We run the equipment store of a regional home-care service and lend aids to households and small care homes, buying by public tender.
We need a motorized patient transfer lift of the sit-to-stand kind: the user stands on a plate, leans on a chest cushion with supports under the arms and at the shins, is raised off the seat and is wheeled away by one caregiver.

1. Users weigh up to 100 kg and are 150 to 170 cm tall. One caregiver must fit the chest, underarm and knee supports to them without tools.
2. Raise the chest by at least 130 mm within 10 seconds.
3. With 100 kg aboard it must stand a 10 degree slope, as ISO 10535 asks.
4. It must pass doors with 620 mm clear. The step up for the user may be 110 mm at most.
5. Mass 33 kg, because two drivers load it into a van.
6. It must also take 1,000 N on the foot plate, 500 N on each knee support, 300 N on each underarm support, 250 N on any handle and 500 N on the brake pedal.
7. One foot movement brakes it.
8. Its drive must not force it down on a trapped knee. The caregiver must be able to stop it at once, and to lower the user with a flat battery.
9. Supply 24 V and 200 W at most, with 40 lifts per charge. The battery must come off for charging elsewhere.
10. Protection IP44. It is wiped with disinfectant every day.
11. We expect to order 400 a year at no more than 2,500 euros each.
12. The maker will be a tube and sheet-metal workshop. Its tooling money covers simple two-part tools only, and assembly is by hand.

# The design

**Getting 100 kg over the feet**

A seated person's weight is behind the feet. The machine has to bring it forward as well as up, and then it must not tip over its own front wheels. Those two demands set most of the geometry.

I first consider a vertical column with a chest support on a carriage. The load sits some 470 mm behind the mast, so 981 N puts about 460 N m on the guides. With 250 mm between guide pads that is 1,850 N on each pad, and the hips still hang behind the feet. A swinging frame does both movements on one plain pivot. I put the pivot low, at 258 mm above the floor, and the chest hinge 670 mm from it.

The frame swings 19.5 degrees. The load's centre on the cushion then travels 260 mm forward and 153 mm up at the highest setting, and about 200 mm up at the lowest. More swing would lift further, but stability stops me. At the top the load is 1,050 mm high and 210 mm behind the front wheels' contact, with those castors trailing toward the user. The arctangent of 210/1,050 is 11.3 degrees, and the slope asks for 10.

If the chest support were fixed to the frame, it would end 25 degrees from level, and 420 N of the user's weight would still slide toward the underarm supports. I want about 15 degrees, which leaves 260 N. A second actuator would do it but strains the price. A link from the base turns a crank on the frame instead, and two couplers push the foot of the yoke that carries the chest support. This adds 10 degrees over the stroke.

**What the actuator must push**

The worst normal case is the chest support at its lowest. The load is then 525 mm behind the pivot and 258 mm behind the hinge. With the extra tilt, 981 N × (0.525 + 0.51 × 0.258) m gives 645 N m. The actuator's lever is 0.298 m, so it needs 2,160 N, or about 2,350 N with the moving parts' own weight. I choose a patient-hoist actuator of 4,000 N, 12 mm/s and 100 mm stroke. The lift uses 98 mm, which takes 8.2 s. At full force it delivers 48 W; losses in motor, worm and screw account for most of the 170 W it draws.

The actuator's coupling is made to push, and pulls 120 N at most. The frame comes down by weight and stays where it meets a knee. A lever on the gearbox opens the coupling for lowering without power. The controller cuts lifting off at 3,600 N at the bottom, falling to 2,400 N at the top.

The rails are 25 × 2.5 mm tube in S355, and the bow that carries the actuator's foot is 28 × 3 mm. I estimate about 170 MPa in both in use, and up to 286 MPa in the rails at cut-off, against a yield of 355. A proof load must confirm this. Aluminium rails would be lighter, but their welds would lie in the most stressed places.

**Knees that follow**

As the trunk comes forward, the knees want to go with it. A roller on each rail runs in a slotted plate on the knee upright and turns the upright 6.4 degrees toward the user, about 27 mm at the pad. With 500 N on a pad 240 mm above its pivot, and the roller acting at 32 mm, the roller takes 3,770 N. Its 18 mm stub then sees 3,770 × 22.5/573 = 148 MPa at the rail. The slot is 6 mm wear steel and the roller is hardened.

**Fitting the user**

A 40 × 20 mm aluminium bar slides in the yoke and gives seven chest heights, 25 mm apart. A constant-force spring carries 45 N of the support's 60 N, so the caregiver has little left to hold when the plunger is pulled. The bolsters swing in 10 degree steps on plungers, and the knee bars slide in 20 mm steps on ring pins. Two knurled nuts hold each knee pad's height, where lock nuts would need a spanner. They are 24 mm wide, because the lower one's axis lies only 13.5 mm under the knee bar. The low handles' angle needs a spanner and a hex key; it is set once per household.

**The floor side**

Two 125 mm castors at the caregiver's end carry the central brake, and one tread turns both cams. Four 63 mm castors lie under the footplate. If all six touched the floor, the middle pair would take load from the braked pair, so I put 4 mm spacers on the rear pair and let the middle pair hang clear until a threshold comes.

The footplate is 4 mm aluminium, its top at 98 mm, lying directly on the base tubes. The gap between the legs is 222 mm. Even 1,000 N in the middle of it, over 300 mm of plate, gives 55,500/800 = 69 MPa.

**Making 400 a year**

Four hundred a year suits laser-cut plate, sawn and bent tube and welding. Bearing seats that must line up are reamed after welding. To save mass, the footplate, chest plate, bolster brackets, knee bars, link and couplers are aluminium.

The two electric cases are moulded in flame-retardant ABS, because a folded box has corners that are hard to seal and to wipe. All four shells draw straight out of two-part tools, and the control box's three socket holes are drilled afterwards to avoid a side core. The foam parts are poured in simple moulds; the chest and bolsters get sewn vinyl covers.

**Power and leads**

Two 12 V, 3 Ah lead blocks sit in a case that comes off after one thumb screw and a 12 mm lift. The stop button breaks the plus lead ahead of the board. A lift at the rated 7 A, which is more than the cut-off allows, and a descent at up to 2.5 A, 8.2 s each, use 0.022 Ah, so 40 cycles take 0.9 Ah. The motor lead has a slack loop for the actuator's swing. The handset cord is coiled and passes behind the pivot tube. Their plugs differ, M16 and M12, so they can't be swapped.

**Building and repairing it**

The base is welded and coated, then gets footplate, castors and pedal. The frame goes in with the knee uprights already on its rollers, and the pivot shaft follows. Next come handles, control box, linkage, actuator, yoke, chest support, knee pads and battery. The actuator hangs on two clipped 10 mm pins, and the pivot shaft slides out sideways once its end bolts are off.

**Check against the brief**

- Users and fitting: 100 kg is met on force; 150 mm of chest adjustment is to be tried with users of 150 and 170 cm. Adjustment without tools: met; whether the knee pads' knurled nuts hold when tightened by hand is to be tested.
- Rise: met, 153 mm at the worst setting. Time: 8.2 s by calculation, to be timed under load.
- Slope: tipping forward is met on paper at 11.3 degrees, a thin margin. Backward, with the chest support at its lowest and the frame down, the load alone gives arctan(129/754) = 9.7 degrees, and sideways, with the castors swung inward, about 8. The lift's own weight makes up for the first, but not for the second: its 38 kg would have to be centred below about 260 mm, and I estimate over 400. So sideways is missed, and the castors must be set further out; how far is still to be worked out. Then all directions, and whether the brakes hold there, are to be tested.
- Door: met at 550 mm over the footplate, bolsters drawn in and castors trailing. A large castor swung square outward reaches 330 mm from the centre line.
- Step: met, 99 mm over the rubber strips.
- Mass: missed. My tally is about 38 kg against 33. The steel base and frame are where the rest would have to come from. I ask the buyer whether 38 kg, and what the longer base under "Handles" adds, may stand, with the battery, whose blocks alone weigh 2.2 kg, carried apart.
- Foot plate: to be tested. The plate itself sees 69 MPa, but the 4 mm steel bearers over the rear castors reach past the legs' ends, and I have not worked them out.
- Knee supports: strength is met on paper, with 148 MPa at the roller stub. The plate behind the pad would see 80 MPa at 5 mm, against about 85 beside its weld, so it is 8 mm thick and sees 80 × 25/64 = 31 MPa. 500 N on both pads adds 900 N at the actuator, or 3,250 N in all at the lowest chest height. A cut-off at 3,200 N would stop the lift there, so it is set to 3,600 N at the bottom, to be tested with both pads loaded. This takes the rails from 254 MPa to at most 254 × 3,600/3,200 = 286 MPa.
- Underarm supports: to be tested. The core tube sees 300 N × 296 mm/1,372 mm³ = 65 MPa, but I have not worked out the chest plate's ears, which hold the brackets.
- Handles: the tube is strong enough, with 250 N × 246 mm/387 mm³ = 159 MPa at the high pair's first bend; the flanges and the 4 mm gussets behind them are to be tested. Stability is missed: empty and fully raised, I estimate that 210 N down on the tip of a low grip lifts the rear castors. The grips are for steering. Caregivers will lean on them too, so the large castors must sit further toward the caregiver, which lengthens the base; how far is still to be worked out for 250 N.
- Pedal: to be tested. With 500 N at 110 mm in the middle of the tread, each shaft sees about 110 MPa in shear; a foot near one end loads its shaft more, and all of it on one would give 220 MPa, against 355/√3 = 205 at yield. How the tread shares it must be worked out first, and the shafts made of a stronger steel if it comes near that. The castors' cams are unknown.
- Braking by one foot movement: met; holding force is to be tested.
- Trapped knee, stop and lowering without power: provided, to be tested. The weight of the frame and of anyone on it still rests on a trapped knee. The up key must lift it off at once; that is to be tested too.
- Supply: met on paper, at 24 V and 170 W in running. Left to itself, the motor would take 12 A at the start, or about 290 W, so the board holds the start to 7.5 A, or 192 W from a fresh pack at 25.6 V. This is to be tested with 100 kg aboard. Forty lifts: met on paper, to be tested with aged blocks. Removable battery: met.
- IP44 and daily disinfectant: to be tested on the whole lift.
- Price: not costed. Parts and labour at 400 a year must be added up against the 2,500 euros before I can offer it. One actuator, the mechanical tilt, cut plate and bent tube, and bought castors serve it.
- Workshop and tooling: met, with two-part moulds and hand assembly.

**Not yet safe to lean on**

The model below doesn't have the longer base or the wider-set castors yet. That holds up its release, because people could fall.

design.py (build123d, millimetres) builds the pieces and their assembly, and ends with product, the parts list, where each made piece names the folder of its shop programs. Its other words: bodies: what moves as one, the first standing still; joins: how the copies of a body hold; joints: a tree, each at 0 in the pose drawn; stops: copies that meet at the end of a range; loops: pins that close a linkage; couples: gears, screws, belts and cables; rolls: how it runs on the floor; springs: their two ends; cables: drawn only; order: each copy with the way it comes from, and how far; show: about six seconds of the product at work; along: threaded on before the wire is fixed; carries: the load of its use; yearly: how many are made in a year; spec: the ratings, loads, sizes and flows of such a product; drives: what moves each axis; tools: tool points with their payload; unit: two parts of one bought reducer or screw. Part 1 of 4:

FILE: design.py
"""Sit-to-stand transfer lift: x across, y from the caregiver to the user, z up. Outlines seen from the side are (y, z)."""
import functools
import math

from build123d import *


UP, DOWN = (Align.CENTER, Align.CENTER, Align.MIN), (Align.CENTER, Align.CENTER, Align.MAX)


def polar(start, length, angle):
    """The point that lies length from start, angle degrees above the first axis."""
    return (start[0] + length * math.cos(math.radians(angle)), start[1] + length * math.sin(math.radians(angle)))


def less(point, origin):
    return (point[0] - origin[0], point[1] - origin[1])


def heading(start, end):
    return math.degrees(math.atan2(end[1] - start[1], end[0] - start[0]))


def tan(angle):
    return math.tan(math.radians(angle))


# ---- Fasteners
CLEAR = {4: 4.5, 5: 5.5, 6: 6.6, 8: 9}  # clearance holes
SUNK = {5: 11.2, 6: 13.44}  # heads of ISO 10642
LEAD_IN = 0.5  # chamfer at the mouth of every seat
THIN_PLATE, MID_PLATE, PLATE, LUG = 3, 4, 5, 8  # sheet gauges

# ---- Base
CHEEK_X = 106  # inner face
POST, POST_WALL, TUBE_CORNER = 30, 2, 3  # square tube of the two legs
POST_X = CHEEK_X + PLATE + POST / 2
LEAN, LEG_BEND = 5, 100  # the posts lean forward
KNEE = (94, 340)  # axis of the knee uprights
POST_TOP = polar(KNEE, 20, LEAN - 90)
DECK, DECK_T = 98, 4  # top and thickness of the footplate
LEG_Z = DECK - DECK_T - POST / 2
LEG_CORNER = (KNEE[0] + (KNEE[1] - LEG_Z) * tan(LEAN), LEG_Z)
BOW_D, BOW_WALL, BOW_REACH, BOW_BEND = 28, 3, 155, 56
BOW_ROOT = polar(polar(KNEE, 145, LEAN - 90), POST / 2, LEAN)
BOW, BOW_X = polar(BOW_ROOT, BOW_REACH, LEAN), CHEEK_X + PLATE + BOW_D / 2
BOW_TAB = polar(BOW_ROOT, 85, LEAN)  # each cheek is welded along the bow as far as this
PIVOT = (45, 258)  # axis of the lift frame
CASTOR_X, BRAKE_Z, ARM_TOP = 218, 194, 180
SOCKET_D, STEM_D, SOCKET_FOOT, SOCKET_TOP, STEM_SCREW_Z = 38, 32, 154, 229, 163  # 32 mm stem of a central-locking castor
BRAKE_TUBE_D, BRAKE_TUBE_WALL, BRAKE_HEX, HEX_PLAY, BRAKE_BUSH_D = 28, 1.5, 11, 0.3, 18  # 11 mm hexagon of the castors' cams
FRONT_CASTOR, REAR_CASTOR, CASTOR_HOLES = (228, 298), (136, 727), (84, 54)
SWIVEL_ROOM, TIE, TIE_WALL, OUTRIGGER_WALL = 49, 25, 1.2, 1.5  # the tubes end this far from the small castors' axes
BEARER_OFFSET, LEG_END = POST_X - REAR_CASTOR[0], REAR_CASTOR[1] - SWIVEL_ROOM
TIE_Y, OUTRIGGER_L = FRONT_CASTOR[1] - BEARER_OFFSET, FRONT_CASTOR[0] - SWIVEL_ROOM - POST_X - POST / 2
STOP_SCREW = (29, 7)  # from the knee axis
DECK_EDGE = [(104, 192, 5), (106, 222, 5), (146, 222, 5), (148, 172, 5), (205, 172, 20), (275, 222, 12), (275, 347, 10), (218, 408, 15), (198, 774, 22), (78, 774, 25), (42, 724, 60)]
STRIP_EDGE, STRIP_T = [(80, 236, 45), (194, 236, 45), (178, 712, 38), (98, 712, 38)], 1

# ---- Pedal
LEVER_X, HUB_T = 99, 4
TREAD_AT, TREAD_SLOPE, TREAD_W, TREAD_T, TREAD_PORTS = (-31, -106), 52, 31, 18, 13  # from the brake shaft
HUB_SCREW = (4, -22)
PEDAL_THROW = 60  # braked as drawn, free at 30, straight running at 60

# ---- Lift frame
RAIL_X, RAIL_D, RAIL_WALL, RAIL_BEND = 82, 25, 2.5, 75
FOOT_RAKE, RAKE, HEAD_SLOPE = 9, 13.8, 9.5
KINK = polar(PIVOT, 170, 90 - FOOT_RAKE)
SHOULDER = polar(KINK, 436, 90 - RAKE)
CROSS, HINGE = polar(SHOULDER, 64, HEAD_SLOPE), polar(SHOULDER, 138, HEAD_SLOPE)
PIVOT_TUBE, HINGE_TUBE, CROSS_D, CROSS_WALL = (38, 1.5), (30, 1.5), 22, 2  # as (diameter, wall)
PIVOT_TUBE_D, HINGE_TUBE_D = PIVOT_TUBE[0], HINGE_TUBE[0]
SHAFT_D, SHAFT_PLAY, BUSH_D, BUSH_L, BUSH_FLANGE = 16, 0.04, 18, 17, 24  # wrapped bush 16 x 18 x 17
BOSS_HEAD, BOSS_SPIGOT, BOSS_L, BOSS_NOSE = 5, 4, 19, 24
BOSS_X = CHEEK_X - 1.5  # outer face of the bosses
SHAFT_L, SHAFT_BORE, SHAFT_TAP = 2 * (CHEEK_X + PLATE) + 0.6, 7, 18  # the bolts seat on the shaft, and don't draw the cheeks in
STUB = polar(PIVOT, 91, 90 - FOOT_RAKE)
STUB_D, STUB_PIN, STUB_FILLET, STUB_START, STUB_SHOULDER, STUB_END = 18, 12, 0.8, -12, 30, 45  # along x from the rail's middle
ROLLER_D, ROLLER_L, ROLLER_BORE, ROLLER_FLANGE = 18, 8, 14, 20  # a hardened ring on a wrapped bush 12 x 14 x 9
CLIPS = {6: (5, 11, 0.7), 8: (6, 12, 0.7), 10: (8, 16, 1), 12: (9, 18.5, 1.1)}  # DIN 6799 by the pin's diameter: groove, outside, thickness
GUSSET_X = RAIL_X - MID_PLATE / 2
LIFT_RANGE = (0, 19.5)  # with 100 kg at the top it stands the 10 degree slope of ISO 10535

# ---- Handles: corners of the centre line, from the flange
HANDLE_D, HANDLE_WALL, HANDLE_BENDS, GRIP_D = 22, 1.2, (40, 65), 29
LOW_HANDLE, HIGH_HANDLE = (214, 788), (264, 802)
LOW_PATH = [(-MID_PLATE, 0, 0), (90, 0, 0), (85, -161, -82), (2, -226, -15)]
HIGH_PATH = [(-MID_PLATE, 0, 0), (90, 0, 0), (125, -158, 123), (133, -116, 242)]
LOW_GRIP, HIGH_GRIP = 70, 60  # bare tube after the first corner
FLANGE_REACH, FLANGE_ANGLE = 23, 66
HANDLE_SWING = 30  # the low handles lock at three angles

# ---- Tilt linkage: lengths
CRANK, CRANK_BUSH_D, CRANK_TUBE_D, CRANK_TUBE_WALL, CRANK_BORE = (236, 756), 22, 20, 1.8, 13
CRANK_HALF = GUSSET_X - 3.5
LONG_ARM, LONG_ANGLE, SHORT_ARM, SHORT_ANGLE = 98, 24, 26, 110  # over the lift the chest support tilts steadily, by 10 degrees on the frame
LINK_TOP, COUPLER_FRONT = polar(CRANK, LONG_ARM, LONG_ANGLE), polar(CRANK, SHORT_ARM, SHORT_ANGLE)
LINK_FOOT, LINK_KNEE, LINK_W, LINK_END_R = (252, 243), (245, 605), 22, 10
LONG_ARM_X, EYE_R, EYE_D = 20, 12, 10
COUPLER_X, FORK_GAP, COUPLER_PIN_D, COUPLER_PIN_HOLE = 55, 11.5, 8, 8.1  # each coupler lies in a fork at both ends

# ---- Chest support: (x, down the plate, toward the user) from the hinge
CHEST_TILT, CHEST_BACK = 45, 53
CHEST_FACE = CHEST_BACK + LUG
DISC, EAR_R, DISC_R = (130, -26), 38, 44
STOP_RADIUS, INDEX_RADIUS, INDEX_STEP, BOLSTER_IN, BOLSTER_OUT = 39, 73, 10, 10, 30
STOP_SLOT, PLUNGER_THREAD, PLUNGER_TRAVEL = 8.3, 16, 8
DISC_BORE, DISC_PLAY, SHIM_T = 14, 0.3, 1  # a bracket turns on a flanged sleeve, over an acetal shim
CHEST_SCREWS, CHEST_WINDOW, CHEST_WINDOW_AT = [(76, 92), (97, 202)], (95, 110), 121
CHEST_TOP = -22  # under the cushion's head, the plate runs on as a land for the slide head's weld
BOARD_T, COVER_T, HEM, SEAM = 9, 1, 30, 6  # plywood under the foam, vinyl cloth over it, and the cloth's allowances
CUSHION_Z, CUSHION_ROUND = (12, 102), (7, 18)  # its underside and its face, from the plate
CHEST_BOARD_EDGE = [(60, -10, 10), (60, 70, 8), (124, 70, 14), (117, 222, 14)]
CUSHION_CORES, CUSHION_CORE, BOARD_VENT = [(26, 25), (26, 77), (26, 129), (26, 181), (78, 145)], (36, 55), 30  # hollows soften the foam over the breastbone, and breathe through the board
CUSHION_EDGE = [(107, -26, 24), (117, 34, 40), (154, 74, 30), (141, 234, 28)]
BOLSTER_YAW, BOLSTER_ROLL, BOLSTER_OFFSET, BRACKET_BEND = 5, 12.5, 88, 14
BOLSTER_D, BOLSTER_BEND = 124, 64
BOLSTER_FRONT, FRONT_LEG, REAR_LEG = (-73, 71), (242, 30), (312, 74.5)  # in the blade's plane; legs as (length, angle)
BOLSTER_KNEE = polar(BOLSTER_FRONT, *FRONT_LEG)
BOLSTER_TIP = polar(BOLSTER_KNEE, *REAR_LEG)
BRACKET_SPAN, CUFF = (-8, 82), (19, 96, 14)  # the cover ends in a cuff round the blade: its foot, length and width
CORE_D, CORE_WALL, CORE_BEND, CORE_SHORT, PLUG_HEAD = 30, 2.5, 120, (60, 55), 3  # the tube inside a bolster ends short of both its ends
WELT_D, WELT_AT = 3, 7  # piping round the front end
ZIP_W, ZIP_T = 6, 0.8  # along the underside
KEEL = {10: [(-34, 50), (-25, 30, 6), (56, 30, 30), (138, 76, 10), (179, 157), (130, 190)], 44: [(-35, 80), (-25, 53, 6), (35, 88, 30), (110, 131, 10), (160, 172), (130, 195)]}  # by half its thickness

# ---- Height slide: (x, down the slide, toward the user) from the hinge. The linkage tilts a yoke, and the chest support slides in the yoke's guide
SLIDE_SLOPE, SLIDE_OFF, SLIDE_TOP = 70, 32, -21
SLIDE_SKEW = SLIDE_SLOPE - CHEST_TILT
HEIGHT_TRAVEL, HEIGHT_PITCH, HEIGHT_SPARE = 150, 25, (1, 3)  # seven heights; the stops lie a little beyond the first and the last
SLIDE_BAR, SLIDE_WALL, SLIDE_CORNER, SLIDE_HEAD_W, SLIDE_HEAD_T = (40, 20), 3, 2, 45, 15
GUIDE, GUIDE_WALL, GUIDE_CORNER, GUIDE_L = (50, 30), 3, 5, 60
LINER_L, LINER_FLANGE, LINER_PLAY, LINER_PIP, LINER_PIP_AT = 20, 1.5, 0.4, 5, 14
GUIDE_TOP = SLIDE_TOP + HEIGHT_TRAVEL + HEIGHT_SPARE[1] + LINER_FLANGE
GUIDE_MIDDLE, SLIDE_END = GUIDE_TOP + GUIDE_L / 2, GUIDE_TOP + GUIDE_L + LINER_FLANGE + HEIGHT_SPARE[0]
YOKE, YOKE_WALL, YOKE_FOOT, YOKE_BACK, PLUNGER_BOSS_D = 25, 1.5, GUIDE_TOP - LINER_FLANGE, SLIDE_OFF - GUIDE[1] / 2, 24
YOKE_TOP, YOKE_FRONT = YOKE_FOOT - YOKE, YOKE_BACK - YOKE
COUPLER_EYE = (114, -23)
COUPLER_REAR = polar(polar(HINGE, COUPLER_EYE[0], -SLIDE_SLOPE), COUPLER_EYE[1], 90 - SLIDE_SLOPE)
CIRCLIP_GROOVE, CIRCLIP_T, CIRCLIP_X, HINGE_SHAFT_BORE = 15.2, 1, CHEEK_X + MID_PLATE + 0.2, 13  # DIN 471 16 x 1
HINGE_SHAFT_L = 2 * (CIRCLIP_X + CIRCLIP_T + 2.8)
STAY_W, STAY_BEND, STAY_KINK, STAY_LEAN, STAY_END = SLIDE_BAR[0], 6.5, 50, 30, 221  # it ends so far down the chest plate
STAY_SCREWS, PLUG_SCREW_X = (11, 212), 9
STRIP_OFF, SPRING_STRIP, SPOOL_D, SPOOL_PIN_D, SPRING_SCREW_AT = 6, (25, 0.3), 28, 6, 181  # a constant-force spring carries 45 N of the support's 60
SPOOL = (149, STRIP_OFF - SPOOL_D / 2)

# ---- Knee supports
UPRIGHT_W, UPRIGHT_DEEP, UPRIGHT_WALL, UPRIGHT_FOOT, UPRIGHT_BOLT = 25, 30, 1.5, 17, 166
SLEEVE, SLEEVE_WALL, SLEEVE_Z, SLEEVE_FRONT, SLEEVE_REAR = 30, 2, 545, -50, 140
SLEEVE_BOLT, SLEEVE_BOLT_HOLE = polar(KNEE, UPRIGHT_BOLT, 90 + LEAN), 8.2
KNEE_BOSS_D, KNEE_BOSS_L, KNEE_BUSH_D, KNEE_PIN_L, SPACER_D = 18, 27, 12, 40, 12
SLOT_X, SLOT_T, SLOT_SLOPE, SLOT_FRONT, SLOT_REAR, SLOT_PLAY = 114, 6, 14, 58, 5, 0.2  # the slot outruns both end switches by 14 mm of stroke and more
BAR, BAR_WALL, BAR_FRONT, BAR_REAR = 25, 2, 3, 237
PIN_Y, INDEX_HOLE, INDEX_PITCH, KNEE_TRAVEL = 128, 8.2, 20, 40
PAD_Z, PAD_H, PAD_SCREWS, PAD_DROP = 580, 208, (42, 144), 40
PAD_CLAMPS = [(14, 2), (-4, -61)]  # from the pad's middle
PAD_SECTION = [(46, 0, 16), (81, 70, 11), (62, 81, 11), (24, 42, 40)]  # hollow for the shin
PAD_PARTING = [(25, 24), (45, 36), (72, 69)]  # of its mould
PAD_BOARD, BOLT_NECK, BOLT_HEAD = (70, 176), 6, 16
PAD_Y = BAR_REAR + LUG + THIN_PLATE

# ---- Actuator, from its lower pin along its screw
LOW_PIN, HIGH_PIN, PIN_D, PIN_HOLE = (345, 262), (272, 832), 10, 10.15
ACTUATOR_L = math.dist(LOW_PIN, HIGH_PIN)
STROKE = (0, 100)  # from the length as drawn
MODULE, WHEEL_TEETH, WORM_D, SCREW_D, SCREW_LEAD = 1.25, 40, 12.5, 16, 8  # two starts; 12 mm/s at the motor's 3600 rpm
WORM_X, WORM_Z = -(MODULE * WHEEL_TEETH + WORM_D) / 2, 108
CASE_FOOT, CASE_TOP, CASE_HALF, MOTOR_COVER_D, MOTOR_COVER_L = 28, 168, 34, 72, 182
BEARING_Z, NUT_Z, OUTER_TUBE_Z, ROD_D, FORK_D = (72, 128), 183, (146, 440), 22, 26
CASE_LEFT, CASE_RIGHT, COUPLING_Z, COUPLING_D = -48, 31, (89, 96), 24
LOWERING_AT, LOWERING_SHAFT, LOWERING_D, LOWERING_THROW = (CASE_LEFT, 14, 92), 10, 18, 25  # the lever for lowering without power, on the gearbox's left flank
LOWERING_PATH, LOWERING_PEG = [(-7, 0, 0), (-60, -30, 0), (-60, -120, 0)], 8.5  # its grip stands 30 mm clear of the motor

# ---- Control box and battery: (x, up the rails for the box and down them for the battery, toward the caregiver) from the middle of a round end, on the parting line
BOX_R, BOX_FRONT, BOX_BACK, BOX_WALL, DRAFT = 64, 24, 56, 2.5, 1.5
BOX_FLOOR = BOX_WALL - BOX_BACK
RIM_TOP, RIM_INNER, PANEL_R = 27.5, 45, 39  # a rounded rim runs round the sunken front panel
BOX_OUT, CONTROL_AT, SEAM_AT, BATTERY_AT, SEAM_GAP = 7, 36, 110, 341, 2  # along and off the rails, from their kink
CONTROL_L, BATTERY_L = SEAM_AT - CONTROL_AT - SEAM_GAP / 2, BATTERY_AT - SEAM_AT - SEAM_GAP / 2
CONTROL_WELLS, BATTERY_WELLS = [(44, -23), (49, 58)], [(49, -6), (49, 214)]
STOP_Y, KEY_Y, TAIL_Y = -10, (36, 55), 22
LAMPS, LAMP_D = [polar((0, STOP_Y), 26, angle) for angle in (118, 99, 80)], 3.5  # of the battery gauge
LEDGE_Y, LEDGE_Z, SOCKET_X, SOCKET_Z = -45, -14, 28, -34
HANDSET_THREAD, MOTOR_THREAD, BARREL_L, COLLAR_Z = 12, 16, 8, (2.5, 12)  # two sizes of locking connector, so that the leads can't be swapped
PCB, PCB_CORNER, PCB_T, PCB_Y, PCB_HOLES, PCB_LIFT = (104, 64), 3, 1.6, 16, (94, 54), 10
PCB_PLUGS = {"supply": (-24, 25), "motor": (-24, -25), "handset": (28, -26), "charger": (8, -26), "pack": (-9, -25), "keys": (28, 26)}
RAIL_INSERTS, HANG_Y, LOCK_Y = [(18, -28), (18, 60)], 196, 36
MOUNT_W, MOUNT_SPAN, STRAP_AT, BRIDGE_AT, STRAP_W, MOUNT_SCREWS = 60, (-4, 345), 65, 330, 16, 36
MOUNT_BACK = BOX_BACK - BOX_OUT + PLATE  # behind the rails' middle
CELL, CELL_Y, CELL_SEAT = (79, 99, 56), (18, 136), 13  # the blocks stand upright, tabs and valves toward the round end
VENT_Y, VENT_D = -42, 6  # the case breathes at its top
CONTACT, FUSE_AT = (30, 12), (-28, 206)
HANDSET_X, HANDSET_SLOPE, HANDSET_HEAD, HANDSET_AT = -25, 15, (46, 130, 20), (-129, 43)
CORD_D, COIL_D, COIL_TURNS, RELIEF_L = 4, 13, 41, 34
CORD_DOWN, CORD_LOOP = [(-68, 115, 747), (-80, 105, 672), (-78, 93, 599)], [(-56, 58, 300), (-50, 78, 255), (-8, 86, 220), (30, 92, 262), (30, 84, 320)]
COIL_PATH = [(-77, 78, 556), (-75, 65, 512), (-72, 54, 453), (-63, 55, 405), (-55, 54, 368), (-55, 45, 350), (-61, 37, 336)]

# ---- Castors
WHEEL_D, WHEEL_TRAIL, WHEEL_HUB_D, WHEEL_INNER, WHEEL_OUTER = 125, 49, 103, 22, 42
SMALL_D, SMALL_W, SMALL_TRAIL, SMALL_H = 63, 33, 28, 86
BEARER_Z = DECK - DECK_T - MID_PLATE
CASTOR_SPACER = BEARER_Z - SMALL_H  # under the rear bearers only: the middle castors hang so far clear of the floor, and the braked pair keeps its load
SMALL_YAW = (90, 90, 325, 270)


# ---- Outlines and paths
def corners(points, closed):
    """Lines and arcs through points (place, radius), rounded by that radius."""
    edges, ends, count = [], [], len(points)
    for k, (here, radius) in enumerate(points):
        if not radius or not closed and k in (0, count - 1):
            ends.append((here, None, here))
            continue
        back, on = (points[k - 1][0] - here).normalized(), (points[(k + 1) % count][0] - here).normalized()
        half = math.radians(back.get_angle(on)) / 2
        ends.append((here + back * (radius / math.tan(half)), here + (back + on).normalized() * (radius / math.sin(half) - radius), here + on * (radius / math.tan(half))))
    for k, (first, middle, last) in enumerate(ends):
        if middle is not None:
            edges.append(Edge.make_three_point_arc(first, middle, last))
        if (closed or k < count - 1) and (ends[(k + 1) % count][0] - last).length > 1e-4:
            edges.append(Edge.make_line(last, ends[(k + 1) % count][0]))
    return Wire(edges)


def upward(wire):
    face = Face(wire)
    return face if face.normal_at().Z > 0 else -face


def outline(*points):
    """A flat face from corners (x, y) or (x, y, radius)."""
    return upward(corners([(Vector(p[0], p[1]), p[2] if len(p) > 2 else 0) for p in points], True))


def symmetric(half):
    """A face from its right half."""
    return outline(*half, *[(-p[0], *p[1:]) for p in reversed(half)])


def wrapped(*circles):
    """A face inside a band drawn anticlockwise round circles (x, y, radius); a radius of 0 is a corner, a negative one a hollow."""
    normals = [heading(a, b) - math.degrees(math.acos((a[2] - b[2]) / math.dist(a[:2], b[:2]))) for a, b in zip(circles, circles[1:] + circles[:1])]
    edges = []
    for k, circle in enumerate(circles):
        after, arrive, leave = circles[(k + 1) % len(circles)], normals[k - 1], normals[k]
        if circle[2]:
            turn = (leave - arrive) % 360 if circle[2] > 0 else -((arrive - leave) % 360)
            edges.append(Edge.make_three_point_arc(*[polar(circle, circle[2], arrive + turn * share) for share in (0, 0.5, 1)]))
        edges.append(Edge.make_line(polar(circle, circle[2], leave), polar(after, after[2], leave)))
    return upward(Wire(edges))


def centre_line(points, radii):
    return corners(list(zip(map(Vector, points), (0, *radii, 0))), False)


def band(points, radii, width):
    """A face of even width along a centre line."""
    with BuildSketch() as strip:
        trace(centre_line(points, radii), line_width=width)
    return strip.sketch


def mirror_x(points):
    return [(side * p[0], *p[1:]) for side in (1, -1) for p in points]


def seat(diameter, depth):
    """What a reamed hole takes away, with a lead-in at both mouths."""
    r = diameter / 2
    return Solid.revolve(Plane.XZ * outline((0, 0), (r + LEAD_IN, 0), (r, LEAD_IN), (r, depth - LEAD_IN), (r + LEAD_IN, depth), (0, depth)), 360, Axis.Z)


def turned(*points):
    """A round body about z from corners (radius, z)."""
    return Solid.revolve(Plane.XZ * outline(*points), 360, Axis.Z)


def bent_tube(points, radii, diameter, wall):
    path = centre_line(points, radii)
    with BuildPart() as tube:
        with BuildSketch(Plane(points[0], z_dir=Vector(points[1]) - Vector(points[0]))):
            Circle(diameter / 2)
            Circle(diameter / 2 - wall, mode=Mode.SUBTRACT)
        sweep(path=path)
    return tube.part


def round_tube(diameter, wall, start, end):
    with BuildPart() as tube:
        with BuildSketch(Plane.XY.offset(start)):
            Circle(diameter / 2)
            Circle(diameter / 2 - wall, mode=Mode.SUBTRACT)
        extrude(amount=end - start)
    return tube.part


def box_section(width, height, wall, corner=TUBE_CORNER):
    with BuildSketch() as section:
        RectangleRounded(width, height, corner)
        if corner > wall:
            RectangleRounded(width - 2 * wall, height - 2 * wall, corner - wall, mode=Mode.SUBTRACT)
        else:
            Rectangle(width - 2 * wall, height - 2 * wall, mode=Mode.SUBTRACT)
    return section.sketch


def drill(diameter, at, along, length=60):
    """What a drill takes away, both ways from a point."""
    return Solid.make_cylinder(diameter / 2, length, Plane(Vector(at) - Vector(along).normalized() * (length / 2), z_dir=along))


# ---- Base
LEG_PATH = [(0, *less(p, POST_TOP)) for p in (POST_TOP, LEG_CORNER, (LEG_END, LEG_Z))]
BOW_PATH = [(BOW_X, 0, 0), (BOW_X, BOW_REACH, 0), (-BOW_X, BOW_REACH, 0), (-BOW_X, 0, 0)]
CASTOR_PATTERN = [(i * CASTOR_HOLES[0] / 2, j * CASTOR_HOLES[1] / 2) for i in (1, -1) for j in (1, -1)]
MIDDLE_SCREWS, REAR_SCREWS = mirror_x([(FRONT_CASTOR[0] + b, FRONT_CASTOR[1] + a) for a, b in CASTOR_PATTERN]), mirror_x([(REAR_CASTOR[0] + a, REAR_CASTOR[1] + b) for a, b in CASTOR_PATTERN])
DECK_SCREWS = MIDDLE_SCREWS + REAR_SCREWS


def make_leg():
    with BuildPart() as leg:
        with BuildSketch(Plane((0, 0, 0), x_dir=(1, 0, 0), z_dir=LEG_PATH[1])):
            add(box_section(POST, POST, POST_WALL))
        sweep(path=centre_line(LEG_PATH, [LEG_BEND]))
    return leg.part


def make_bow():
    return bent_tube(BOW_PATH, [BOW_BEND] * 2, BOW_D, BOW_WALL)


def make_tie():
    with BuildPart() as tie:
        extrude(box_section(TIE, TIE, TIE_WALL), amount=CHEEK_X + PLATE, both=True)
    return tie.part


def make_outrigger():
    with BuildPart() as outrigger:
        extrude(box_section(POST, POST, OUTRIGGER_WALL), amount=OUTRIGGER_L)
    return outrigger.part


def make_cheek():
    tab = [(*polar(BOW_TAB, 9, LEAN + turn), 6) for turn in (-90, 90)]
    with BuildPart() as cheek:
        with BuildSketch():
            add(outline((-26, ARM_TOP - PLATE, 6), (125, ARM_TOP - PLATE, 30), *tab, (110, 226, 25), (107, 353, 12), (81, 353, 12), (81, 320, 3), (68, 318, 10), (-26, 250, 40)))
        extrude(amount=PLATE)
        for at, diameter in ((PIVOT, SHAFT_D), (KNEE, PIN_D), ((0, BRAKE_Z), BRAKE_BUSH_D)):
            with Locations(at):
                add(seat(diameter, PLATE), mode=Mode.SUBTRACT)
    return cheek.part


def make_knee_ear():
    """Carries the knee pivot's outer end; its shoulder stops the upright when the roller is out."""
    with BuildPart() as ear:
        with BuildSketch():
            add(outline((-14, 15, 12), (-3, -135, 4), (22, -135, 4), (26, -70, 30), (37, -40, 20), (36, -3, 2), (15, -3, 3), (14, 15, 12)))
        extrude(amount=MID_PLATE)
        add(seat(PIN_D, MID_PLATE), mode=Mode.SUBTRACT)
    return ear.part


def make_castor_arm():
    root = CHEEK_X + PLATE - CASTOR_X
    with BuildPart() as arm:
        with BuildSketch():
            add(wrapped((root, 26, 0), (root, -26, 0), (0, 0, 34)))
            Circle(SOCKET_D / 2 + 0.15, mode=Mode.SUBTRACT)
            with Locations(((root - SOCKET_D / 2) / 2, 0)):  # drains the gap under the brake tube
                SlotOverall(68, 18, mode=Mode.SUBTRACT)
        extrude(amount=THIN_PLATE)
    return arm.part


def make_castor_socket():
    """Tube for the castor's stem, about the brake shaft; the shaft comes in from -x."""
    with BuildPart() as socket:
        add(round_tube(SOCKET_D, (SOCKET_D - STEM_D) / 2, SOCKET_FOOT - BRAKE_Z, SOCKET_TOP - BRAKE_Z))
        add(drill(15, (-SOCKET_D / 2, 0, 0), (1, 0, 0), 16), mode=Mode.SUBTRACT)
        for angle in (0, 90, 270):
            way = Vector(*polar((0, 0), 1, angle))
            add(drill(CLEAR[8], way * (SOCKET_D / 2) + Vector(0, 0, STEM_SCREW_Z - BRAKE_Z), way, 16), mode=Mode.SUBTRACT)
    return socket.part


BRAKE_TUBE_L = CASTOR_X - CHEEK_X - PLATE  # to the socket's middle


def make_brake_tube():
    with BuildPart() as tube:
        add(round_tube(BRAKE_TUBE_D, BRAKE_TUBE_WALL, 0, BRAKE_TUBE_L - 13))
        add(drill(SOCKET_D, (0, 0, BRAKE_TUBE_L), (0, 1, 0)), mode=Mode.SUBTRACT)  # saddle
    return tube.part


def make_bearer():
    """Over a small castor; its fork is welded to the end and both sides of a tube."""
    x, end, tail = BEARER_OFFSET, -SWIVEL_ROOM, -SWIVEL_ROOM - OUTRIGGER_L
    with BuildPart() as bearer:
        with BuildSketch():
            add(outline((x - 27, tail, 5), (x - POST / 2, tail), (x - POST / 2, end), (x + POST / 2, end), (x + POST / 2, tail), (x + 27, tail, 5), (52, -37, 10), (52, 37, 10),
                        (28, 37, 6), (28, -18, 14), (-28, -18, 14), (-28, 37, 6), (-52, 37, 10), (-52, -37, 10)))
            with Locations(CASTOR_PATTERN):
                Circle(CLEAR[6] / 2, mode=Mode.SUBTRACT)
        extrude(amount=MID_PLATE)
    return bearer.part


def saddle_lug(eye, root, width):
    """A lug from an eye at the origin to a tube at root, which it covers half way round."""
    way = heading((0, 0), root)
    with BuildSketch() as lug:
        add(wrapped((0, 0, eye), (*polar(root, width / 2, way - 90), 0), (*polar(root, width / 2, way + 90), 0)))
        with Locations(root):
            Circle(BOW_D / 2, mode=Mode.SUBTRACT)
    return lug.sketch


def make_actuator_foot():
    with BuildPart() as lug:
        with BuildSketch():
            add(saddle_lug(EYE_R, less(BOW, LOW_PIN), 44))
            for reach, diameter in ((26, 13), (50, 18)):
                with Locations(polar((0, 0), reach, heading(LOW_PIN, BOW))):
                    Circle(diameter / 2, mode=Mode.SUBTRACT)
        extrude(amount=LUG)
        add(seat(PIN_HOLE, LUG), mode=Mode.SUBTRACT)
    return lug.part


def make_link_foot():
    with BuildPart() as lug:
        extrude(saddle_lug(EYE_R, less(BOW, LINK_FOOT), 38), amount=PLATE)
        Hole(3)  # M6
    return lug.part


def make_footplate():
    with BuildPart() as plate:
        with BuildSketch():
            add(symmetric(DECK_EDGE))
        extrude(amount=DECK_T)
        with Locations([(x, y, DECK_T) for x, y in DECK_SCREWS]):
            CounterSinkHole(CLEAR[6] / 2, SUNK[6] / 2, counter_sink_angle=90)
    return plate.part


def make_foot_strip():
    with BuildPart() as strip:
        extrude(outline(*STRIP_EDGE), amount=STRIP_T)
    return strip.part


# ---- Pedal
TREAD_SCREWS = [polar(TREAD_AT, side * TREAD_PORTS / 2, TREAD_SLOPE) for side in (1, -1)]
BRAKE_SHAFT_L = CASTOR_X + 12 - (LEVER_X - HUB_T)


def make_pedal_lever():
    with BuildPart() as lever:
        with BuildSketch():
            add(wrapped((-2, 0, 20), (-72, -60, -50), (*TREAD_SCREWS[1], 10), (-33, -66, 40), (57, -42, -50)))
            RegularPolygon((BRAKE_HEX + HEX_PLAY) / 2, 6, major_radius=False, mode=Mode.SUBTRACT)
            with Locations(TREAD_SCREWS):
                Circle(CLEAR[5] / 2, mode=Mode.SUBTRACT)
        extrude(amount=PLATE)
        with Locations(HUB_SCREW):
            Hole(2)  # M4
    return lever.part


def make_pedal_hub():
    with BuildPart() as hub:
        with BuildSketch():
            add(wrapped((-2, 0, 20), (*HUB_SCREW, 7)))
            RegularPolygon((BRAKE_HEX + HEX_PLAY) / 2, 6, major_radius=False, mode=Mode.SUBTRACT)
            with Locations(HUB_SCREW):
                Circle(CLEAR[4] / 2, mode=Mode.SUBTRACT)
        extrude(amount=HUB_T)
    return hub.part


def make_brake_shaft():
    with BuildPart() as shaft:
        with BuildSketch():
            RegularPolygon(BRAKE_HEX / 2, 6, major_radius=False)
        extrude(amount=BRAKE_SHAFT_L)
    return shaft.part


BRAKE_BUSH = [(0, -1.5), (12, -1.5), (12, 0), (BRAKE_BUSH_D / 2 - 0.1, 0), (BRAKE_BUSH_D / 2 - 0.1, 7.5), (BRAKE_BUSH_D / 2 - 0.6, 8), (0, 8)]


def make_brake_bush():
    with BuildPart() as bush:
        add(turned(*BRAKE_BUSH))
        with BuildSketch():
            RegularPolygon((BRAKE_HEX + HEX_PLAY) / 2, 6, major_radius=False)
        extrude(amount=10, both=True, mode=Mode.SUBTRACT)
    return bush.part


def tread_section(port):
    with BuildSketch() as section:
        SlotOverall(TREAD_W, TREAD_T)
        RectangleRounded(TREAD_PORTS + 2, TREAD_T - 4, 1, mode=Mode.SUBTRACT)  # hollow between the screw ports
        with GridLocations(TREAD_PORTS, 0, 2, 1):
            Circle(5)
            Circle(port / 2, mode=Mode.SUBTRACT)
    return section.sketch


TREAD_PORT, TREAD_TAP = 4.2, 14


def make_tread():
    with BuildPart() as tread:
        extrude(tread_section(TREAD_PORT), amount=LEVER_X, both=True)
        with GridLocations(TREAD_PORTS, 0, 2, 1):
            with Locations((0, 0, LEVER_X - TREAD_TAP / 2), (0, 0, TREAD_TAP / 2 - LEVER_X)):
                Cylinder(2.5, TREAD_TAP, mode=Mode.SUBTRACT)  # M5
    return tread.part


# ---- Lift frame
RAIL_PATH = [(0, *less(p, PIVOT)) for p in (polar(PIVOT, 13, 90 - FOOT_RAKE), KINK, SHOULDER, polar(HINGE, -7, HEAD_SLOPE))]
AXLE_TUBE_HALF = BOSS_X - BOSS_HEAD


def make_rail():
    with BuildPart() as rail:
        add(bent_tube(RAIL_PATH, [RAIL_BEND] * 2, RAIL_D, RAIL_WALL))
        add(drill(PIVOT_TUBE_D, (0, 0, 0), (1, 0, 0)), mode=Mode.SUBTRACT)  # saddles
        add(drill(HINGE_TUBE_D, (0, *less(HINGE, PIVOT)), (1, 0, 0)), mode=Mode.SUBTRACT)
        add(drill(STUB_D + 0.2, (0, *less(STUB, PIVOT)), (1, 0, 0)), mode=Mode.SUBTRACT)  # the stub is welded in both walls
    return rail.part


def make_pivot_tube():
    return round_tube(*PIVOT_TUBE, -AXLE_TUBE_HALF, AXLE_TUBE_HALF)


def make_hinge_tube():
    return round_tube(*HINGE_TUBE, -AXLE_TUBE_HALF, AXLE_TUBE_HALF)


def boss_profile(tube, wall):
    spigot, nose, step = tube / 2 - wall - 0.15, BOSS_NOSE / 2, -BOSS_HEAD - BOSS_SPIGOT
    return [(0, -BOSS_L), (nose - 1, -BOSS_L), (nose, 1 - BOSS_L), (nose, step), (spigot - LEAD_IN, step), (spigot, step + LEAD_IN), (spigot, -BOSS_HEAD), (tube / 2, -BOSS_HEAD), (tube / 2, -LEAD_IN), (tube / 2 - LEAD_IN, 0), (0, 0)]


def end_boss(tube):
    with BuildPart() as boss:
        add(turned(*boss_profile(*tube)))
        CounterSinkHole(BUSH_D / 2, BUSH_D / 2 + LEAD_IN, counter_sink_angle=90)
    return boss.part


def make_pivot_boss():
    return end_boss(PIVOT_TUBE)


def make_hinge_boss():
    return end_boss(HINGE_TUBE)


def make_cross_tube():
    with BuildPart() as tube:
        add(round_tube(CROSS_D, CROSS_WALL, 5 - RAIL_X, RAIL_X - 5))
        for side in (1, -1):
            add(drill(RAIL_D, (0, 0, side * RAIL_X), (1, 0, 0)), mode=Mode.SUBTRACT)  # saddles
    return tube.part


def make_actuator_head():
    """The lug that the rod's fork grips, between the cross tube and the hinge tube."""
    front, rear = less(CROSS, HIGH_PIN), less(HINGE, HIGH_PIN)
    with BuildPart() as lug:
        with BuildSketch():
            add(wrapped((0, 0, EYE_R), (*polar(rear, 21, HEAD_SLOPE - 100), 0), (*polar(rear, 3, HEAD_SLOPE + 180), 0), (*polar(front, 3, HEAD_SLOPE), 0), (*polar(front, 17, HEAD_SLOPE - 80), 0)))
            for at, diameter in ((front, CROSS_D), (rear, HINGE_TUBE_D)):
                with Locations(at):
                    Circle(diameter / 2, mode=Mode.SUBTRACT)
        extrude(amount=LUG)
        add(seat(PIN_HOLE, LUG), mode=Mode.SUBTRACT)
    return lug.part


def flange_screws(centre):
    return [polar(centre, side * FLANGE_REACH, FLANGE_ANGLE) for side in (1, -1)]


def make_gusset():
    inside = RAIL_D / 2
    foot = polar(polar(KINK, BRIDGE_AT - 32, 90 - RAKE), inside, -RAKE)
    corner = polar(SHOULDER, inside / math.cos(math.radians(90 - RAKE - HEAD_SLOPE) / 2), (HEAD_SLOPE - RAKE - 90) / 2)
    end = polar(polar(HINGE, -22, HEAD_SLOPE), inside, HEAD_SLOPE - 90)
    with BuildPart() as gusset:
        with BuildSketch():
            add(outline(foot, (242, 716, 30), (282, 775, 60), (293, 815, 60), end, (*corner, RAIL_BEND - inside)))
            with Locations(LOW_HANDLE, HIGH_HANDLE):
                Circle(HANDLE_D / 2 + 0.15, mode=Mode.SUBTRACT)
            with Locations(flange_screws(HIGH_HANDLE)):
                Circle(CLEAR[8] / 2, mode=Mode.SUBTRACT)
            turns = (-HANDLE_SWING, 0, HANDLE_SWING)  # the low handle's upper screw runs in the slot, and its lower one goes through one of the holes
            SlotArc(Edge.make_three_point_arc(*[polar(LOW_HANDLE, FLANGE_REACH, FLANGE_ANGLE + turn) for turn in turns]), 8.2, mode=Mode.SUBTRACT)
            with Locations([polar(LOW_HANDLE, -FLANGE_REACH, FLANGE_ANGLE + turn) for turn in turns]):
                Circle(8.2 / 2, mode=Mode.SUBTRACT)
        extrude(amount=MID_PLATE)
        with Locations(CRANK):
            add(seat(CRANK_BUSH_D, MID_PLATE), mode=Mode.SUBTRACT)
    return gusset.part


ROLLER_X, ROLLER_WASHER_T = STUB_SHOULDER + 1, 2  # past the bush's flange; ISO 7092 M12
STUB_GROOVE, JOURNAL_R = ROLLER_X + ROLLER_L + ROLLER_WASHER_T + 0.4, STUB_PIN / 2 - 0.02


def clip_groove(pin, start):
    """What the groove for a clip takes out of a pin along z."""
    groove, outside, thick = CLIPS[pin]
    return round_tube(outside, (outside - groove) / 2, start, start + thick + 0.1)


def make_stub():
    with BuildPart() as stub:
        add(turned((0, STUB_START), (STUB_D / 2, STUB_START), (STUB_D / 2, STUB_SHOULDER), (JOURNAL_R, STUB_SHOULDER, STUB_FILLET), (JOURNAL_R, STUB_END - LEAD_IN), (JOURNAL_R - LEAD_IN, STUB_END), (0, STUB_END)))
        add(clip_groove(STUB_PIN, STUB_GROOVE), mode=Mode.SUBTRACT)
    return stub.part


def bush_profile(outside, length, flange, flange_t):
    return [(0, -flange_t), (flange / 2, -flange_t), (flange / 2, 0), (outside / 2, 0), (outside / 2, length - LEAD_IN), (outside / 2 - LEAD_IN, length), (0, length)]


CRANK_BUSH = bush_profile(CRANK_BUSH_D + 0.04, MID_PLATE + 0.5, 26, 3)


def make_roller():
    with BuildPart() as roller:
        Cylinder(ROLLER_D / 2, ROLLER_L, align=UP)
        add(seat(ROLLER_BORE, ROLLER_L), mode=Mode.SUBTRACT)
    return roller.part


def make_crank_bush():
    with BuildPart() as bush:
        add(turned(*CRANK_BUSH))
        Hole(SHAFT_D / 2 + 0.02)
    return bush.part


def shaft_profile(length):
    r = (SHAFT_D - SHAFT_PLAY) / 2
    return [(0, -length / 2), (r - 0.8, -length / 2), (r, 0.8 - length / 2), (r, length / 2 - 0.8), (r - 0.8, length / 2), (0, length / 2)]


def make_pivot_shaft():
    with BuildPart() as shaft:
        add(turned(*shaft_profile(SHAFT_L)))
        with Locations(Pos(0, 0, SHAFT_L / 2), Pos(0, 0, -SHAFT_L / 2) * Rot(180, 0, 0)):
            Hole(4, SHAFT_TAP)  # M8
        Hole(SHAFT_BORE / 2)
    return shaft.part


STRAP_BEND, STRAP_LEG = 3, MOUNT_BACK + THIN_PLATE - RAIL_D / 2


def make_box_strap():
    half, t = RAIL_X + THIN_PLATE / 2, THIN_PLATE
    with BuildPart() as strap:
        with BuildSketch(Plane.XZ):
            add(outline((half, 0, STRAP_BEND + t), (half, STRAP_LEG), (half - t, STRAP_LEG), (half - t, t, STRAP_BEND), (t - half, t, STRAP_BEND), (t - half, STRAP_LEG), (-half, STRAP_LEG), (-half, 0, STRAP_BEND + t)))
        extrude(amount=STRAP_W / 2, both=True)
        with GridLocations(MOUNT_SCREWS, 0, 2, 1):
            Hole(CLEAR[4] / 2)
    return strap.part


def make_box_bridge():
    with BuildPart() as bridge:
        with BuildSketch():
            Rectangle(2 * GUSSET_X, STRAP_W)
            with GridLocations(MOUNT_SCREWS, 0, 2, 1):
                Circle(CLEAR[4] / 2, mode=Mode.SUBTRACT)
        extrude(amount=THIN_PLATE)
    return bridge.part


MOUNT_TAPS = mirror_x([(MOUNT_SCREWS / 2, STRAP_AT), (MOUNT_SCREWS / 2, BRIDGE_AT)])
MOUNT_HOLES = mirror_x([(x, CONTROL_AT + y) for x, y in RAIL_INSERTS])
BATTERY_LIFT = 12


def make_mounting_rail():
    with BuildPart() as rail:
        with BuildSketch():
            add(symmetric([(MOUNT_W / 2, y, 8) for y in MOUNT_SPAN]))
            with Locations(*MOUNT_HOLES, (0, BATTERY_AT - LOCK_Y)):
                Circle(CLEAR[5] / 2, mode=Mode.SUBTRACT)
            with Locations((0, BATTERY_AT - HANG_Y + BATTERY_LIFT / 2)):  # keyhole for the battery's stud
                SlotCenterToCenter(BATTERY_LIFT, 5.3, rotation=90, mode=Mode.SUBTRACT)
            with Locations((0, BATTERY_AT - HANG_Y + BATTERY_LIFT + 15)):  # open to the window, so that the head comes free wherever the lift ends
                SlotCenterToCenter(30, 11, rotation=90, mode=Mode.SUBTRACT)
            with Locations((0, BATTERY_AT - (HANG_Y + LOCK_Y) / 2 + 5)):
                SlotOverall(120, 40, rotation=90, mode=Mode.SUBTRACT)
            with Locations((0, STRAP_AT)):
                SlotOverall(110, 16, rotation=90, mode=Mode.SUBTRACT)
        extrude(amount=PLATE)
        with Locations(MOUNT_TAPS):
            Hole(2)  # M4
    return rail.part


# ---- Handles
def handed(points, side):
    return [(side * x, y, z) for x, y, z in points]


def make_right_low_handle():
    return bent_tube(LOW_PATH, HANDLE_BENDS, HANDLE_D, HANDLE_WALL)


def make_left_low_handle():
    return mirror(make_right_low_handle(), Plane.YZ)


def make_right_high_handle():
    return bent_tube(HIGH_PATH, HANDLE_BENDS, HANDLE_D, HANDLE_WALL)


def make_left_high_handle():
    return mirror(make_right_high_handle(), Plane.YZ)


def make_handle_flange():
    with BuildPart() as flange:
        with BuildSketch():
            add(wrapped((FLANGE_REACH, 0, 9), (0, 0, 16.5), (-FLANGE_REACH, 0, 9), (0, 0, 16.5)))
            Circle(HANDLE_D / 2 + 0.1, mode=Mode.SUBTRACT)
            with GridLocations(2 * FLANGE_REACH, 0, 2, 1):
                Circle(CLEAR[8] / 2, mode=Mode.SUBTRACT)
        extrude(amount=MID_PLATE)
    return flange.part


def grip(path, bare):
    """A foam sleeve with a closed end, flat in its own xy plane, bent as the handle bends it."""
    a, b, c = (Vector(p) for p in path[1:])
    points = [(bare - (b - a).length, 0, 0), (0, 0, 0), (*polar((0, 0), (c - b).length, (b - a).get_angle(c - b)), 0)]
    with BuildPart() as sleeve:
        add(bent_tube(points, HANDLE_BENDS[1:], GRIP_D, (GRIP_D - HANDLE_D) / 2))
        with Locations(Plane(points[2], z_dir=points[2])):
            add(turned((0, 0), (GRIP_D / 2, 0), (GRIP_D / 2, 5, 4.5), (0, 5)))
    return sleeve.part


def grip_place(path):
    a, b, c = (Vector(p) for p in path[1:])
    return Location(Plane(b, x_dir=b - a, z_dir=(b - a).cross(c - b)))


def make_low_grip():
    return grip(LOW_PATH, LOW_GRIP)


def make_high_grip():
    return grip(HIGH_PATH, HIGH_GRIP)


# ---- Tilt linkage
CRANK_SHAFT_L, CRANK_PIN_X, CRANK_PIN_D = 2 * (GUSSET_X + MID_PLATE + 0.5), -30, 4


def make_crank_tube():
    with BuildPart() as tube:
        add(round_tube(CRANK_TUBE_D, CRANK_TUBE_WALL, -CRANK_HALF, CRANK_HALF))
        add(drill(CRANK_PIN_D, (0, 0, CRANK_PIN_X), (1, 0, 0)), mode=Mode.SUBTRACT)
    return tube.part


def make_crank_shaft():
    with BuildPart() as shaft:
        add(turned(*shaft_profile(CRANK_SHAFT_L)))
        Hole(CRANK_BORE / 2)
        add(drill(CRANK_PIN_D, (0, 0, CRANK_PIN_X), (1, 0, 0)), mode=Mode.SUBTRACT)
    return shaft.part


def crank_arm(hub, length, eye):
    with BuildSketch() as arm:
        add(wrapped((0, 0, hub), (length, 0, eye)))
        Circle(CRANK_TUBE_D / 2 + 0.1, mode=Mode.SUBTRACT)
    return arm.sketch


def make_long_arm():
    with BuildPart() as arm:
        with BuildSketch():
            add(crank_arm(17, LONG_ARM, LINK_END_R))
            with Locations((32, 0), (53, 0), (74, 0)):
                Circle(6, mode=Mode.SUBTRACT)
        extrude(amount=PLATE)
        with Locations((LONG_ARM, 0)):
            Hole(3)  # M6
    return arm.part


def make_short_arm():
    with BuildPart() as arm:
        extrude(crank_arm(15, SHORT_ARM, LINK_END_R), amount=THIN_PLATE)
        with Locations((SHORT_ARM, 0)):
            add(seat(COUPLER_PIN_HOLE, THIN_PLATE), mode=Mode.SUBTRACT)
    return arm.part


LINK_EYES, COUPLER_L = [(0, 0), less(LINK_TOP, LINK_FOOT)], math.dist(COUPLER_FRONT, COUPLER_REAR)


def make_tilt_link():
    bend, r = less(LINK_KNEE, LINK_FOOT), 200
    ways = heading(bend, LINK_EYES[0]), heading(bend, LINK_EYES[1])
    centre = polar(bend, r / math.sin(math.radians(ways[1] - ways[0]) / 2), sum(ways) / 2)
    with BuildPart() as link:
        with BuildSketch():
            add(wrapped((0, 0, LINK_END_R), (*centre, LINK_W / 2 - r), (*LINK_EYES[1], LINK_END_R), (*centre, LINK_W / 2 + r)))
        extrude(amount=LUG)
        with Locations(LINK_EYES):
            add(seat(EYE_D, LUG), mode=Mode.SUBTRACT)
    return link.part

def make_coupler():
    with BuildPart() as coupler:
        extrude(wrapped((0, 0, EYE_R - 1), (COUPLER_L / 2, -408, -400), (COUPLER_L, 0, EYE_R - 1), (COUPLER_L / 2, 408, -400)), amount=LUG)
        with Locations((0, 0), (COUPLER_L, 0)):
            add(seat(EYE_D, LUG), mode=Mode.SUBTRACT)
    return coupler.part


# ---- Chest support
SCREW_BEARING = 90 - BOLSTER_YAW  # of the stop screw and the index plunger, from the disc's middle
INDEX_AT = polar(DISC, INDEX_RADIUS, SCREW_BEARING)
INDEX_HOLES = [polar((0, 0), INDEX_RADIUS, 90 + turn) for turn in range(-BOLSTER_IN, BOLSTER_OUT + 1, INDEX_STEP)]


def make_chest_plate():
    with BuildPart() as plate:
        with BuildSketch():
            add(symmetric([(DISC[0] - EAR_R, CHEST_TOP, 4), (DISC[0] - EAR_R, DISC[1] - EAR_R, EAR_R), (DISC[0] + EAR_R, DISC[1] - EAR_R, EAR_R), (DISC[0] + EAR_R, 42, 30), (112, 222, 16)]))
            with Locations(mirror_x(CHEST_SCREWS)):
                Circle(CLEAR[6] / 2, mode=Mode.SUBTRACT)
            arcs = mirror_x([polar(DISC, STOP_RADIUS, SCREW_BEARING + turn) for turn in (BOLSTER_IN, 0, -BOLSTER_OUT)])
            for points in (arcs[:3], arcs[3:]):  # their ends stop the bolsters
                SlotArc(Edge.make_three_point_arc(*points), STOP_SLOT, mode=Mode.SUBTRACT)
            with Locations((0, CHEST_WINDOW_AT)):
                RectangleRounded(*CHEST_WINDOW, 22, mode=Mode.SUBTRACT)
        extrude(amount=LUG)
        with Locations(mirror_x([DISC])):
            add(seat(DISC_BORE, LUG), mode=Mode.SUBTRACT)
        with Locations(mirror_x([INDEX_AT])):
            Hole(PLUNGER_THREAD / 2)  # M16 x 1.5
        with Locations(mirror_x([STAY_SCREWS])):
            Hole(2.5)  # M5
    return plate.part


TEE_NUT_HOLE, TEE_NUT_ROOM = 8, 21


def make_chest_board():
    with BuildPart() as board:
        with BuildSketch():
            add(symmetric(CHEST_BOARD_EDGE))
            with Locations(mirror_x(CHEST_SCREWS)):
                Circle(TEE_NUT_HOLE / 2, mode=Mode.SUBTRACT)
            with Locations(mirror_x(CUSHION_CORES)):
                Circle(BOARD_VENT / 2, mode=Mode.SUBTRACT)
        extrude(amount=BOARD_T)
    return board.part


def inset(face, depth):
    return upward(face.outer_wire().offset_2d(-depth, kind=Kind.INTERSECTION)) if depth else face


def chest_pad(depth, draft=0):
    """The upholstered shape, less depth all round: a soft block on a plinth that takes in the board."""
    (under, top), rounds = CUSHION_Z, CUSHION_ROUND
    with BuildPart() as pad:
        extrude(Pos(0, 0, under + depth) * inset(symmetric(CUSHION_EDGE), depth), amount=top - under - 2 * depth, taper=draft)
        for end, radius in zip((0, -1), rounds):
            fillet(pad.edges().group_by(Axis.Z)[end], radius - depth)
        extrude(Pos(0, 0, depth) * inset(symmetric(CHEST_BOARD_EDGE), depth - COVER_T), amount=top / 2)
    return pad.part


def cushion_cores():
    diameter, depth = CUSHION_CORE
    with BuildPart() as cores:
        with Locations([(*at, COVER_T + BOARD_T) for at in mirror_x(CUSHION_CORES)]):
            add(turned((0, 0), (diameter / 2, 0), (diameter / 2 - depth * tan(DRAFT), depth, 6), (0, depth)))
    return cores.part


def make_chest_cushion():
    with BuildPart() as cushion:
        add(chest_pad(COVER_T, 1))
        split(bisect_by=Plane.XY.offset(COVER_T + BOARD_T), keep=Keep.TOP)
        with Locations([(*at, COVER_T + BOARD_T) for at in mirror_x(CHEST_SCREWS)]):
            Cylinder(TEE_NUT_ROOM / 2, 2, align=UP, mode=Mode.SUBTRACT)
        add(cushion_cores(), mode=Mode.SUBTRACT)
    return cushion.part


def hem_openings():
    with BuildSketch() as openings:
        add(symmetric([(x - HEM, y + (HEM if y < CHEST_BOARD_EDGE[-1][1] else -HEM), 10) for x, y, _ in CHEST_BOARD_EDGE]))
        with Locations(mirror_x(CHEST_SCREWS)):
            Circle(4)
    return openings.sketch


BOXING_Z = (CUSHION_Z[0] + CUSHION_ROUND[0], CUSHION_Z[1] - CUSHION_ROUND[1])


def chest_panel(seam_at, keep):
    """Vinyl cloth, as far as a seam, where it laps over the boxing."""
    with BuildPart() as panel:
        add(chest_pad(0))
        add(chest_pad(COVER_T), mode=Mode.SUBTRACT)
        extrude(hem_openings(), amount=COVER_T, mode=Mode.SUBTRACT)
        split(bisect_by=Plane.XY.offset(seam_at), keep=keep)
    return panel.part


def make_chest_cover_face():
    return chest_panel(BOXING_Z[1] - SEAM, Keep.TOP)


def make_chest_cover_back():
    """It is drawn round the board, and its hem lies between board and plate. The foam is folded in through the hem's opening"""
    return chest_panel(BOXING_Z[0] + SEAM, Keep.BOTTOM)


def boxing_path():
    """The boxing's centre line as corners and radii, round the cushion from the middle of its foot, where its ends lap."""
    depth, foot = 1.5 * COVER_T, CUSHION_EDGE[-1][1]
    edge = [*reversed(CUSHION_EDGE), *[(-x, y, r) for x, y, r in CUSHION_EDGE]]
    points, radii = [(-SEAM, foot - depth)], []
    for before, here, after in zip(edge[-1:] + edge, edge, edge[1:] + edge[:1]):
        turn = (heading(here, after) - heading(before, here) + 180) % 360 - 180
        points.append(polar(here, depth / math.cos(math.radians(turn) / 2), heading(before, here) + turn / 2 - 90))
        radii.append(here[2] + math.copysign(depth, turn))
    return points + [(SEAM, foot - depth - 1.2 * COVER_T)], radii


def make_chest_cover_boxing():
    with BuildPart() as boxing:
        extrude(Pos(0, 0, BOXING_Z[0]) * band(*boxing_path(), COVER_T), amount=BOXING_Z[1] - BOXING_Z[0], dir=(0, 0, 1))
    return boxing.part


BRACKET_ANGLE = 90 + BOLSTER_ROLL
BRACKET_APEX = BOLSTER_OFFSET + LUG / 2 / math.cos(math.radians(BOLSTER_ROLL))  # where the blade's outer face meets the plate
BRACKET_SETBACK = (BRACKET_BEND + LUG) * tan(BRACKET_ANGLE / 2)
BRACKET_FLAT = BRACKET_APEX - BRACKET_SETBACK
BLADE_ROOT = BRACKET_SETBACK - LUG / 2 * tan(BOLSTER_ROLL)  # where the bend ends, in the blade's plane
BLADE_PLANE = Plane((BOLSTER_OFFSET, 0, 0), x_dir=(0, 1, 0), z_dir=(math.cos(math.radians(BOLSTER_ROLL)), 0, math.sin(math.radians(BOLSTER_ROLL))))
CORE_PATH = [(*p, 0) for p in (polar(BOLSTER_FRONT, CORE_SHORT[0], FRONT_LEG[1]), BOLSTER_KNEE, polar(BOLSTER_TIP, -CORE_SHORT[1], REAR_LEG[1]))]
CORE_ENDS = [Location(Plane(CORE_PATH[k], z_dir=Vector(CORE_PATH[k]) - Vector(CORE_PATH[1]))) for k in (0, -1)]
BOLSTER_START = Plane(polar(BOLSTER_FRONT, WELT_AT, FRONT_LEG[1]), x_dir=(0, 0, 1), z_dir=polar((0, 0), 1, FRONT_LEG[1]))
DISC_SLEEVE = bush_profile(DISC_BORE - 0.1, LUG + SHIM_T + DISC_PLAY, 24, 2.5)


def bracket_foot():
    with BuildSketch() as foot:
        add(wrapped((0, 0, DISC_R), (BRACKET_FLAT - 6, BRACKET_SPAN[0], 0), (BRACKET_FLAT, BRACKET_SPAN[0], 0), (BRACKET_FLAT, BRACKET_SPAN[1], 0), (-12, BRACKET_SPAN[1] - 30, 32), (*INDEX_HOLES[-1], 11)))
        Circle(8.2 / 2, mode=Mode.SUBTRACT)
    return foot.sketch


def make_bolster_shim():
    with BuildPart() as shim:
        with BuildSketch():
            add(bracket_foot())
            Circle(DISC_BORE / 2 + 0.1, mode=Mode.SUBTRACT)
            with Locations((0, STOP_RADIUS), *INDEX_HOLES):
                Circle(STOP_SLOT / 2, mode=Mode.SUBTRACT)
        extrude(amount=SHIM_T)
    return shim.part


def make_disc_sleeve():
    with BuildPart() as sleeve:
        add(turned(*DISC_SLEEVE))
        Hole(INDEX_HOLE / 2)
    return sleeve.part


def bracket_blade():
    """It rises to the core tube, and is welded along its underside."""
    under = polar(BOLSTER_FRONT, CORE_D / 2, FRONT_LEG[1] - 90)
    front, rear = (polar(under, reach, FRONT_LEG[1]) for reach in ((BRACKET_SPAN[0] - under[0]) / math.cos(math.radians(FRONT_LEG[1])), 190))
    with BuildSketch() as blade:
        add(outline((BRACKET_SPAN[0], BLADE_ROOT), (BRACKET_SPAN[1], BLADE_ROOT), (BRACKET_SPAN[1], 110, 60), rear, front))
        with Locations((46, 86)):  # the foam keys through it
            Circle(17, mode=Mode.SUBTRACT)
    return blade.sketch


def make_right_bolster_bracket():
    with BuildPart() as bracket:
        extrude(bracket_foot(), amount=LUG)
        with Locations((0, STOP_RADIUS)):
            Hole(3)  # M6
        with Locations(INDEX_HOLES):
            add(seat(INDEX_HOLE, LUG), mode=Mode.SUBTRACT)
        revolve(bracket.faces().filter_by(Plane.YZ).sort_by(Axis.X)[-1], Axis((BRACKET_FLAT, 0, LUG + BRACKET_BEND), (0, -1, 0)), BRACKET_ANGLE)
        extrude(BLADE_PLANE.offset(LUG / 2) * bracket_blade(), amount=-LUG)
    return bracket.part


def make_left_bolster_bracket():
    return mirror(make_right_bolster_bracket(), Plane.YZ)


def make_bolster_core():
    return bent_tube(CORE_PATH, [CORE_BEND], CORE_D, CORE_WALL)


def bolster_end(depth):
    """The corners of the flat front end, less depth, from the welt."""
    r = BOLSTER_D / 2 - depth
    return [(0, 0), (0, depth - WELT_AT - 1), (r, depth - WELT_AT, 6 - depth), (r, 0)]


def bolster_tip(depth):
    r = BOLSTER_D / 2 - depth
    return [(0, 0), (r, 0), (r, r - 11, r - 14), (0, r - 9)]


@functools.cache
def bolster_skin(depth):
    """The upholstered shape, less depth all round."""
    r = BOLSTER_D / 2 - depth
    with BuildPart() as skin:
        with BuildSketch(BOLSTER_START):
            Circle(r)
        sweep(path=centre_line([BOLSTER_START.origin, BOLSTER_KNEE, BOLSTER_TIP], [BOLSTER_BEND]))
        with Locations(BOLSTER_START):
            add(turned(*bolster_end(depth)))
        with Locations(Plane(BOLSTER_TIP, x_dir=(0, 0, 1), z_dir=polar((0, 0), 1, REAR_LEG[1]))):
            add(turned(*bolster_tip(depth)))
        (near, rim), (far, inside) = KEEL.items()  # the foam runs down over the blade
        sections = [(-far, inside), (-near, rim), (near, rim), (far, inside)]
        add(Solid.make_loft([(Plane.XY.offset(z - math.copysign(0.4 * depth, z)) * inset(outline(*points), depth)).outer_wire() for z, points in sections], ruled=True))
    return skin.part


def cuff(depth, foot=CUFF[0]):
    with BuildPart() as body:
        with BuildSketch(Plane.XZ.offset(-foot)):
            with Locations((sum(BRACKET_SPAN) / 2, 0)):
                RectangleRounded(CUFF[1] + 2 * (COVER_T - depth), CUFF[2] + 2 * (COVER_T - depth), 4 - depth)
        extrude(amount=foot - BOLSTER_FRONT[1])
    return body.part


def make_right_bolster():
    with BuildPart() as bolster:
        add(bolster_skin(COVER_T))
        extrude(bracket_blade(), amount=LUG / 2, both=True, mode=Mode.SUBTRACT)
        add(core_room(), mode=Mode.SUBTRACT)
    return bolster.part


def make_left_bolster():
    return mirror(make_right_bolster(), Plane.XY)
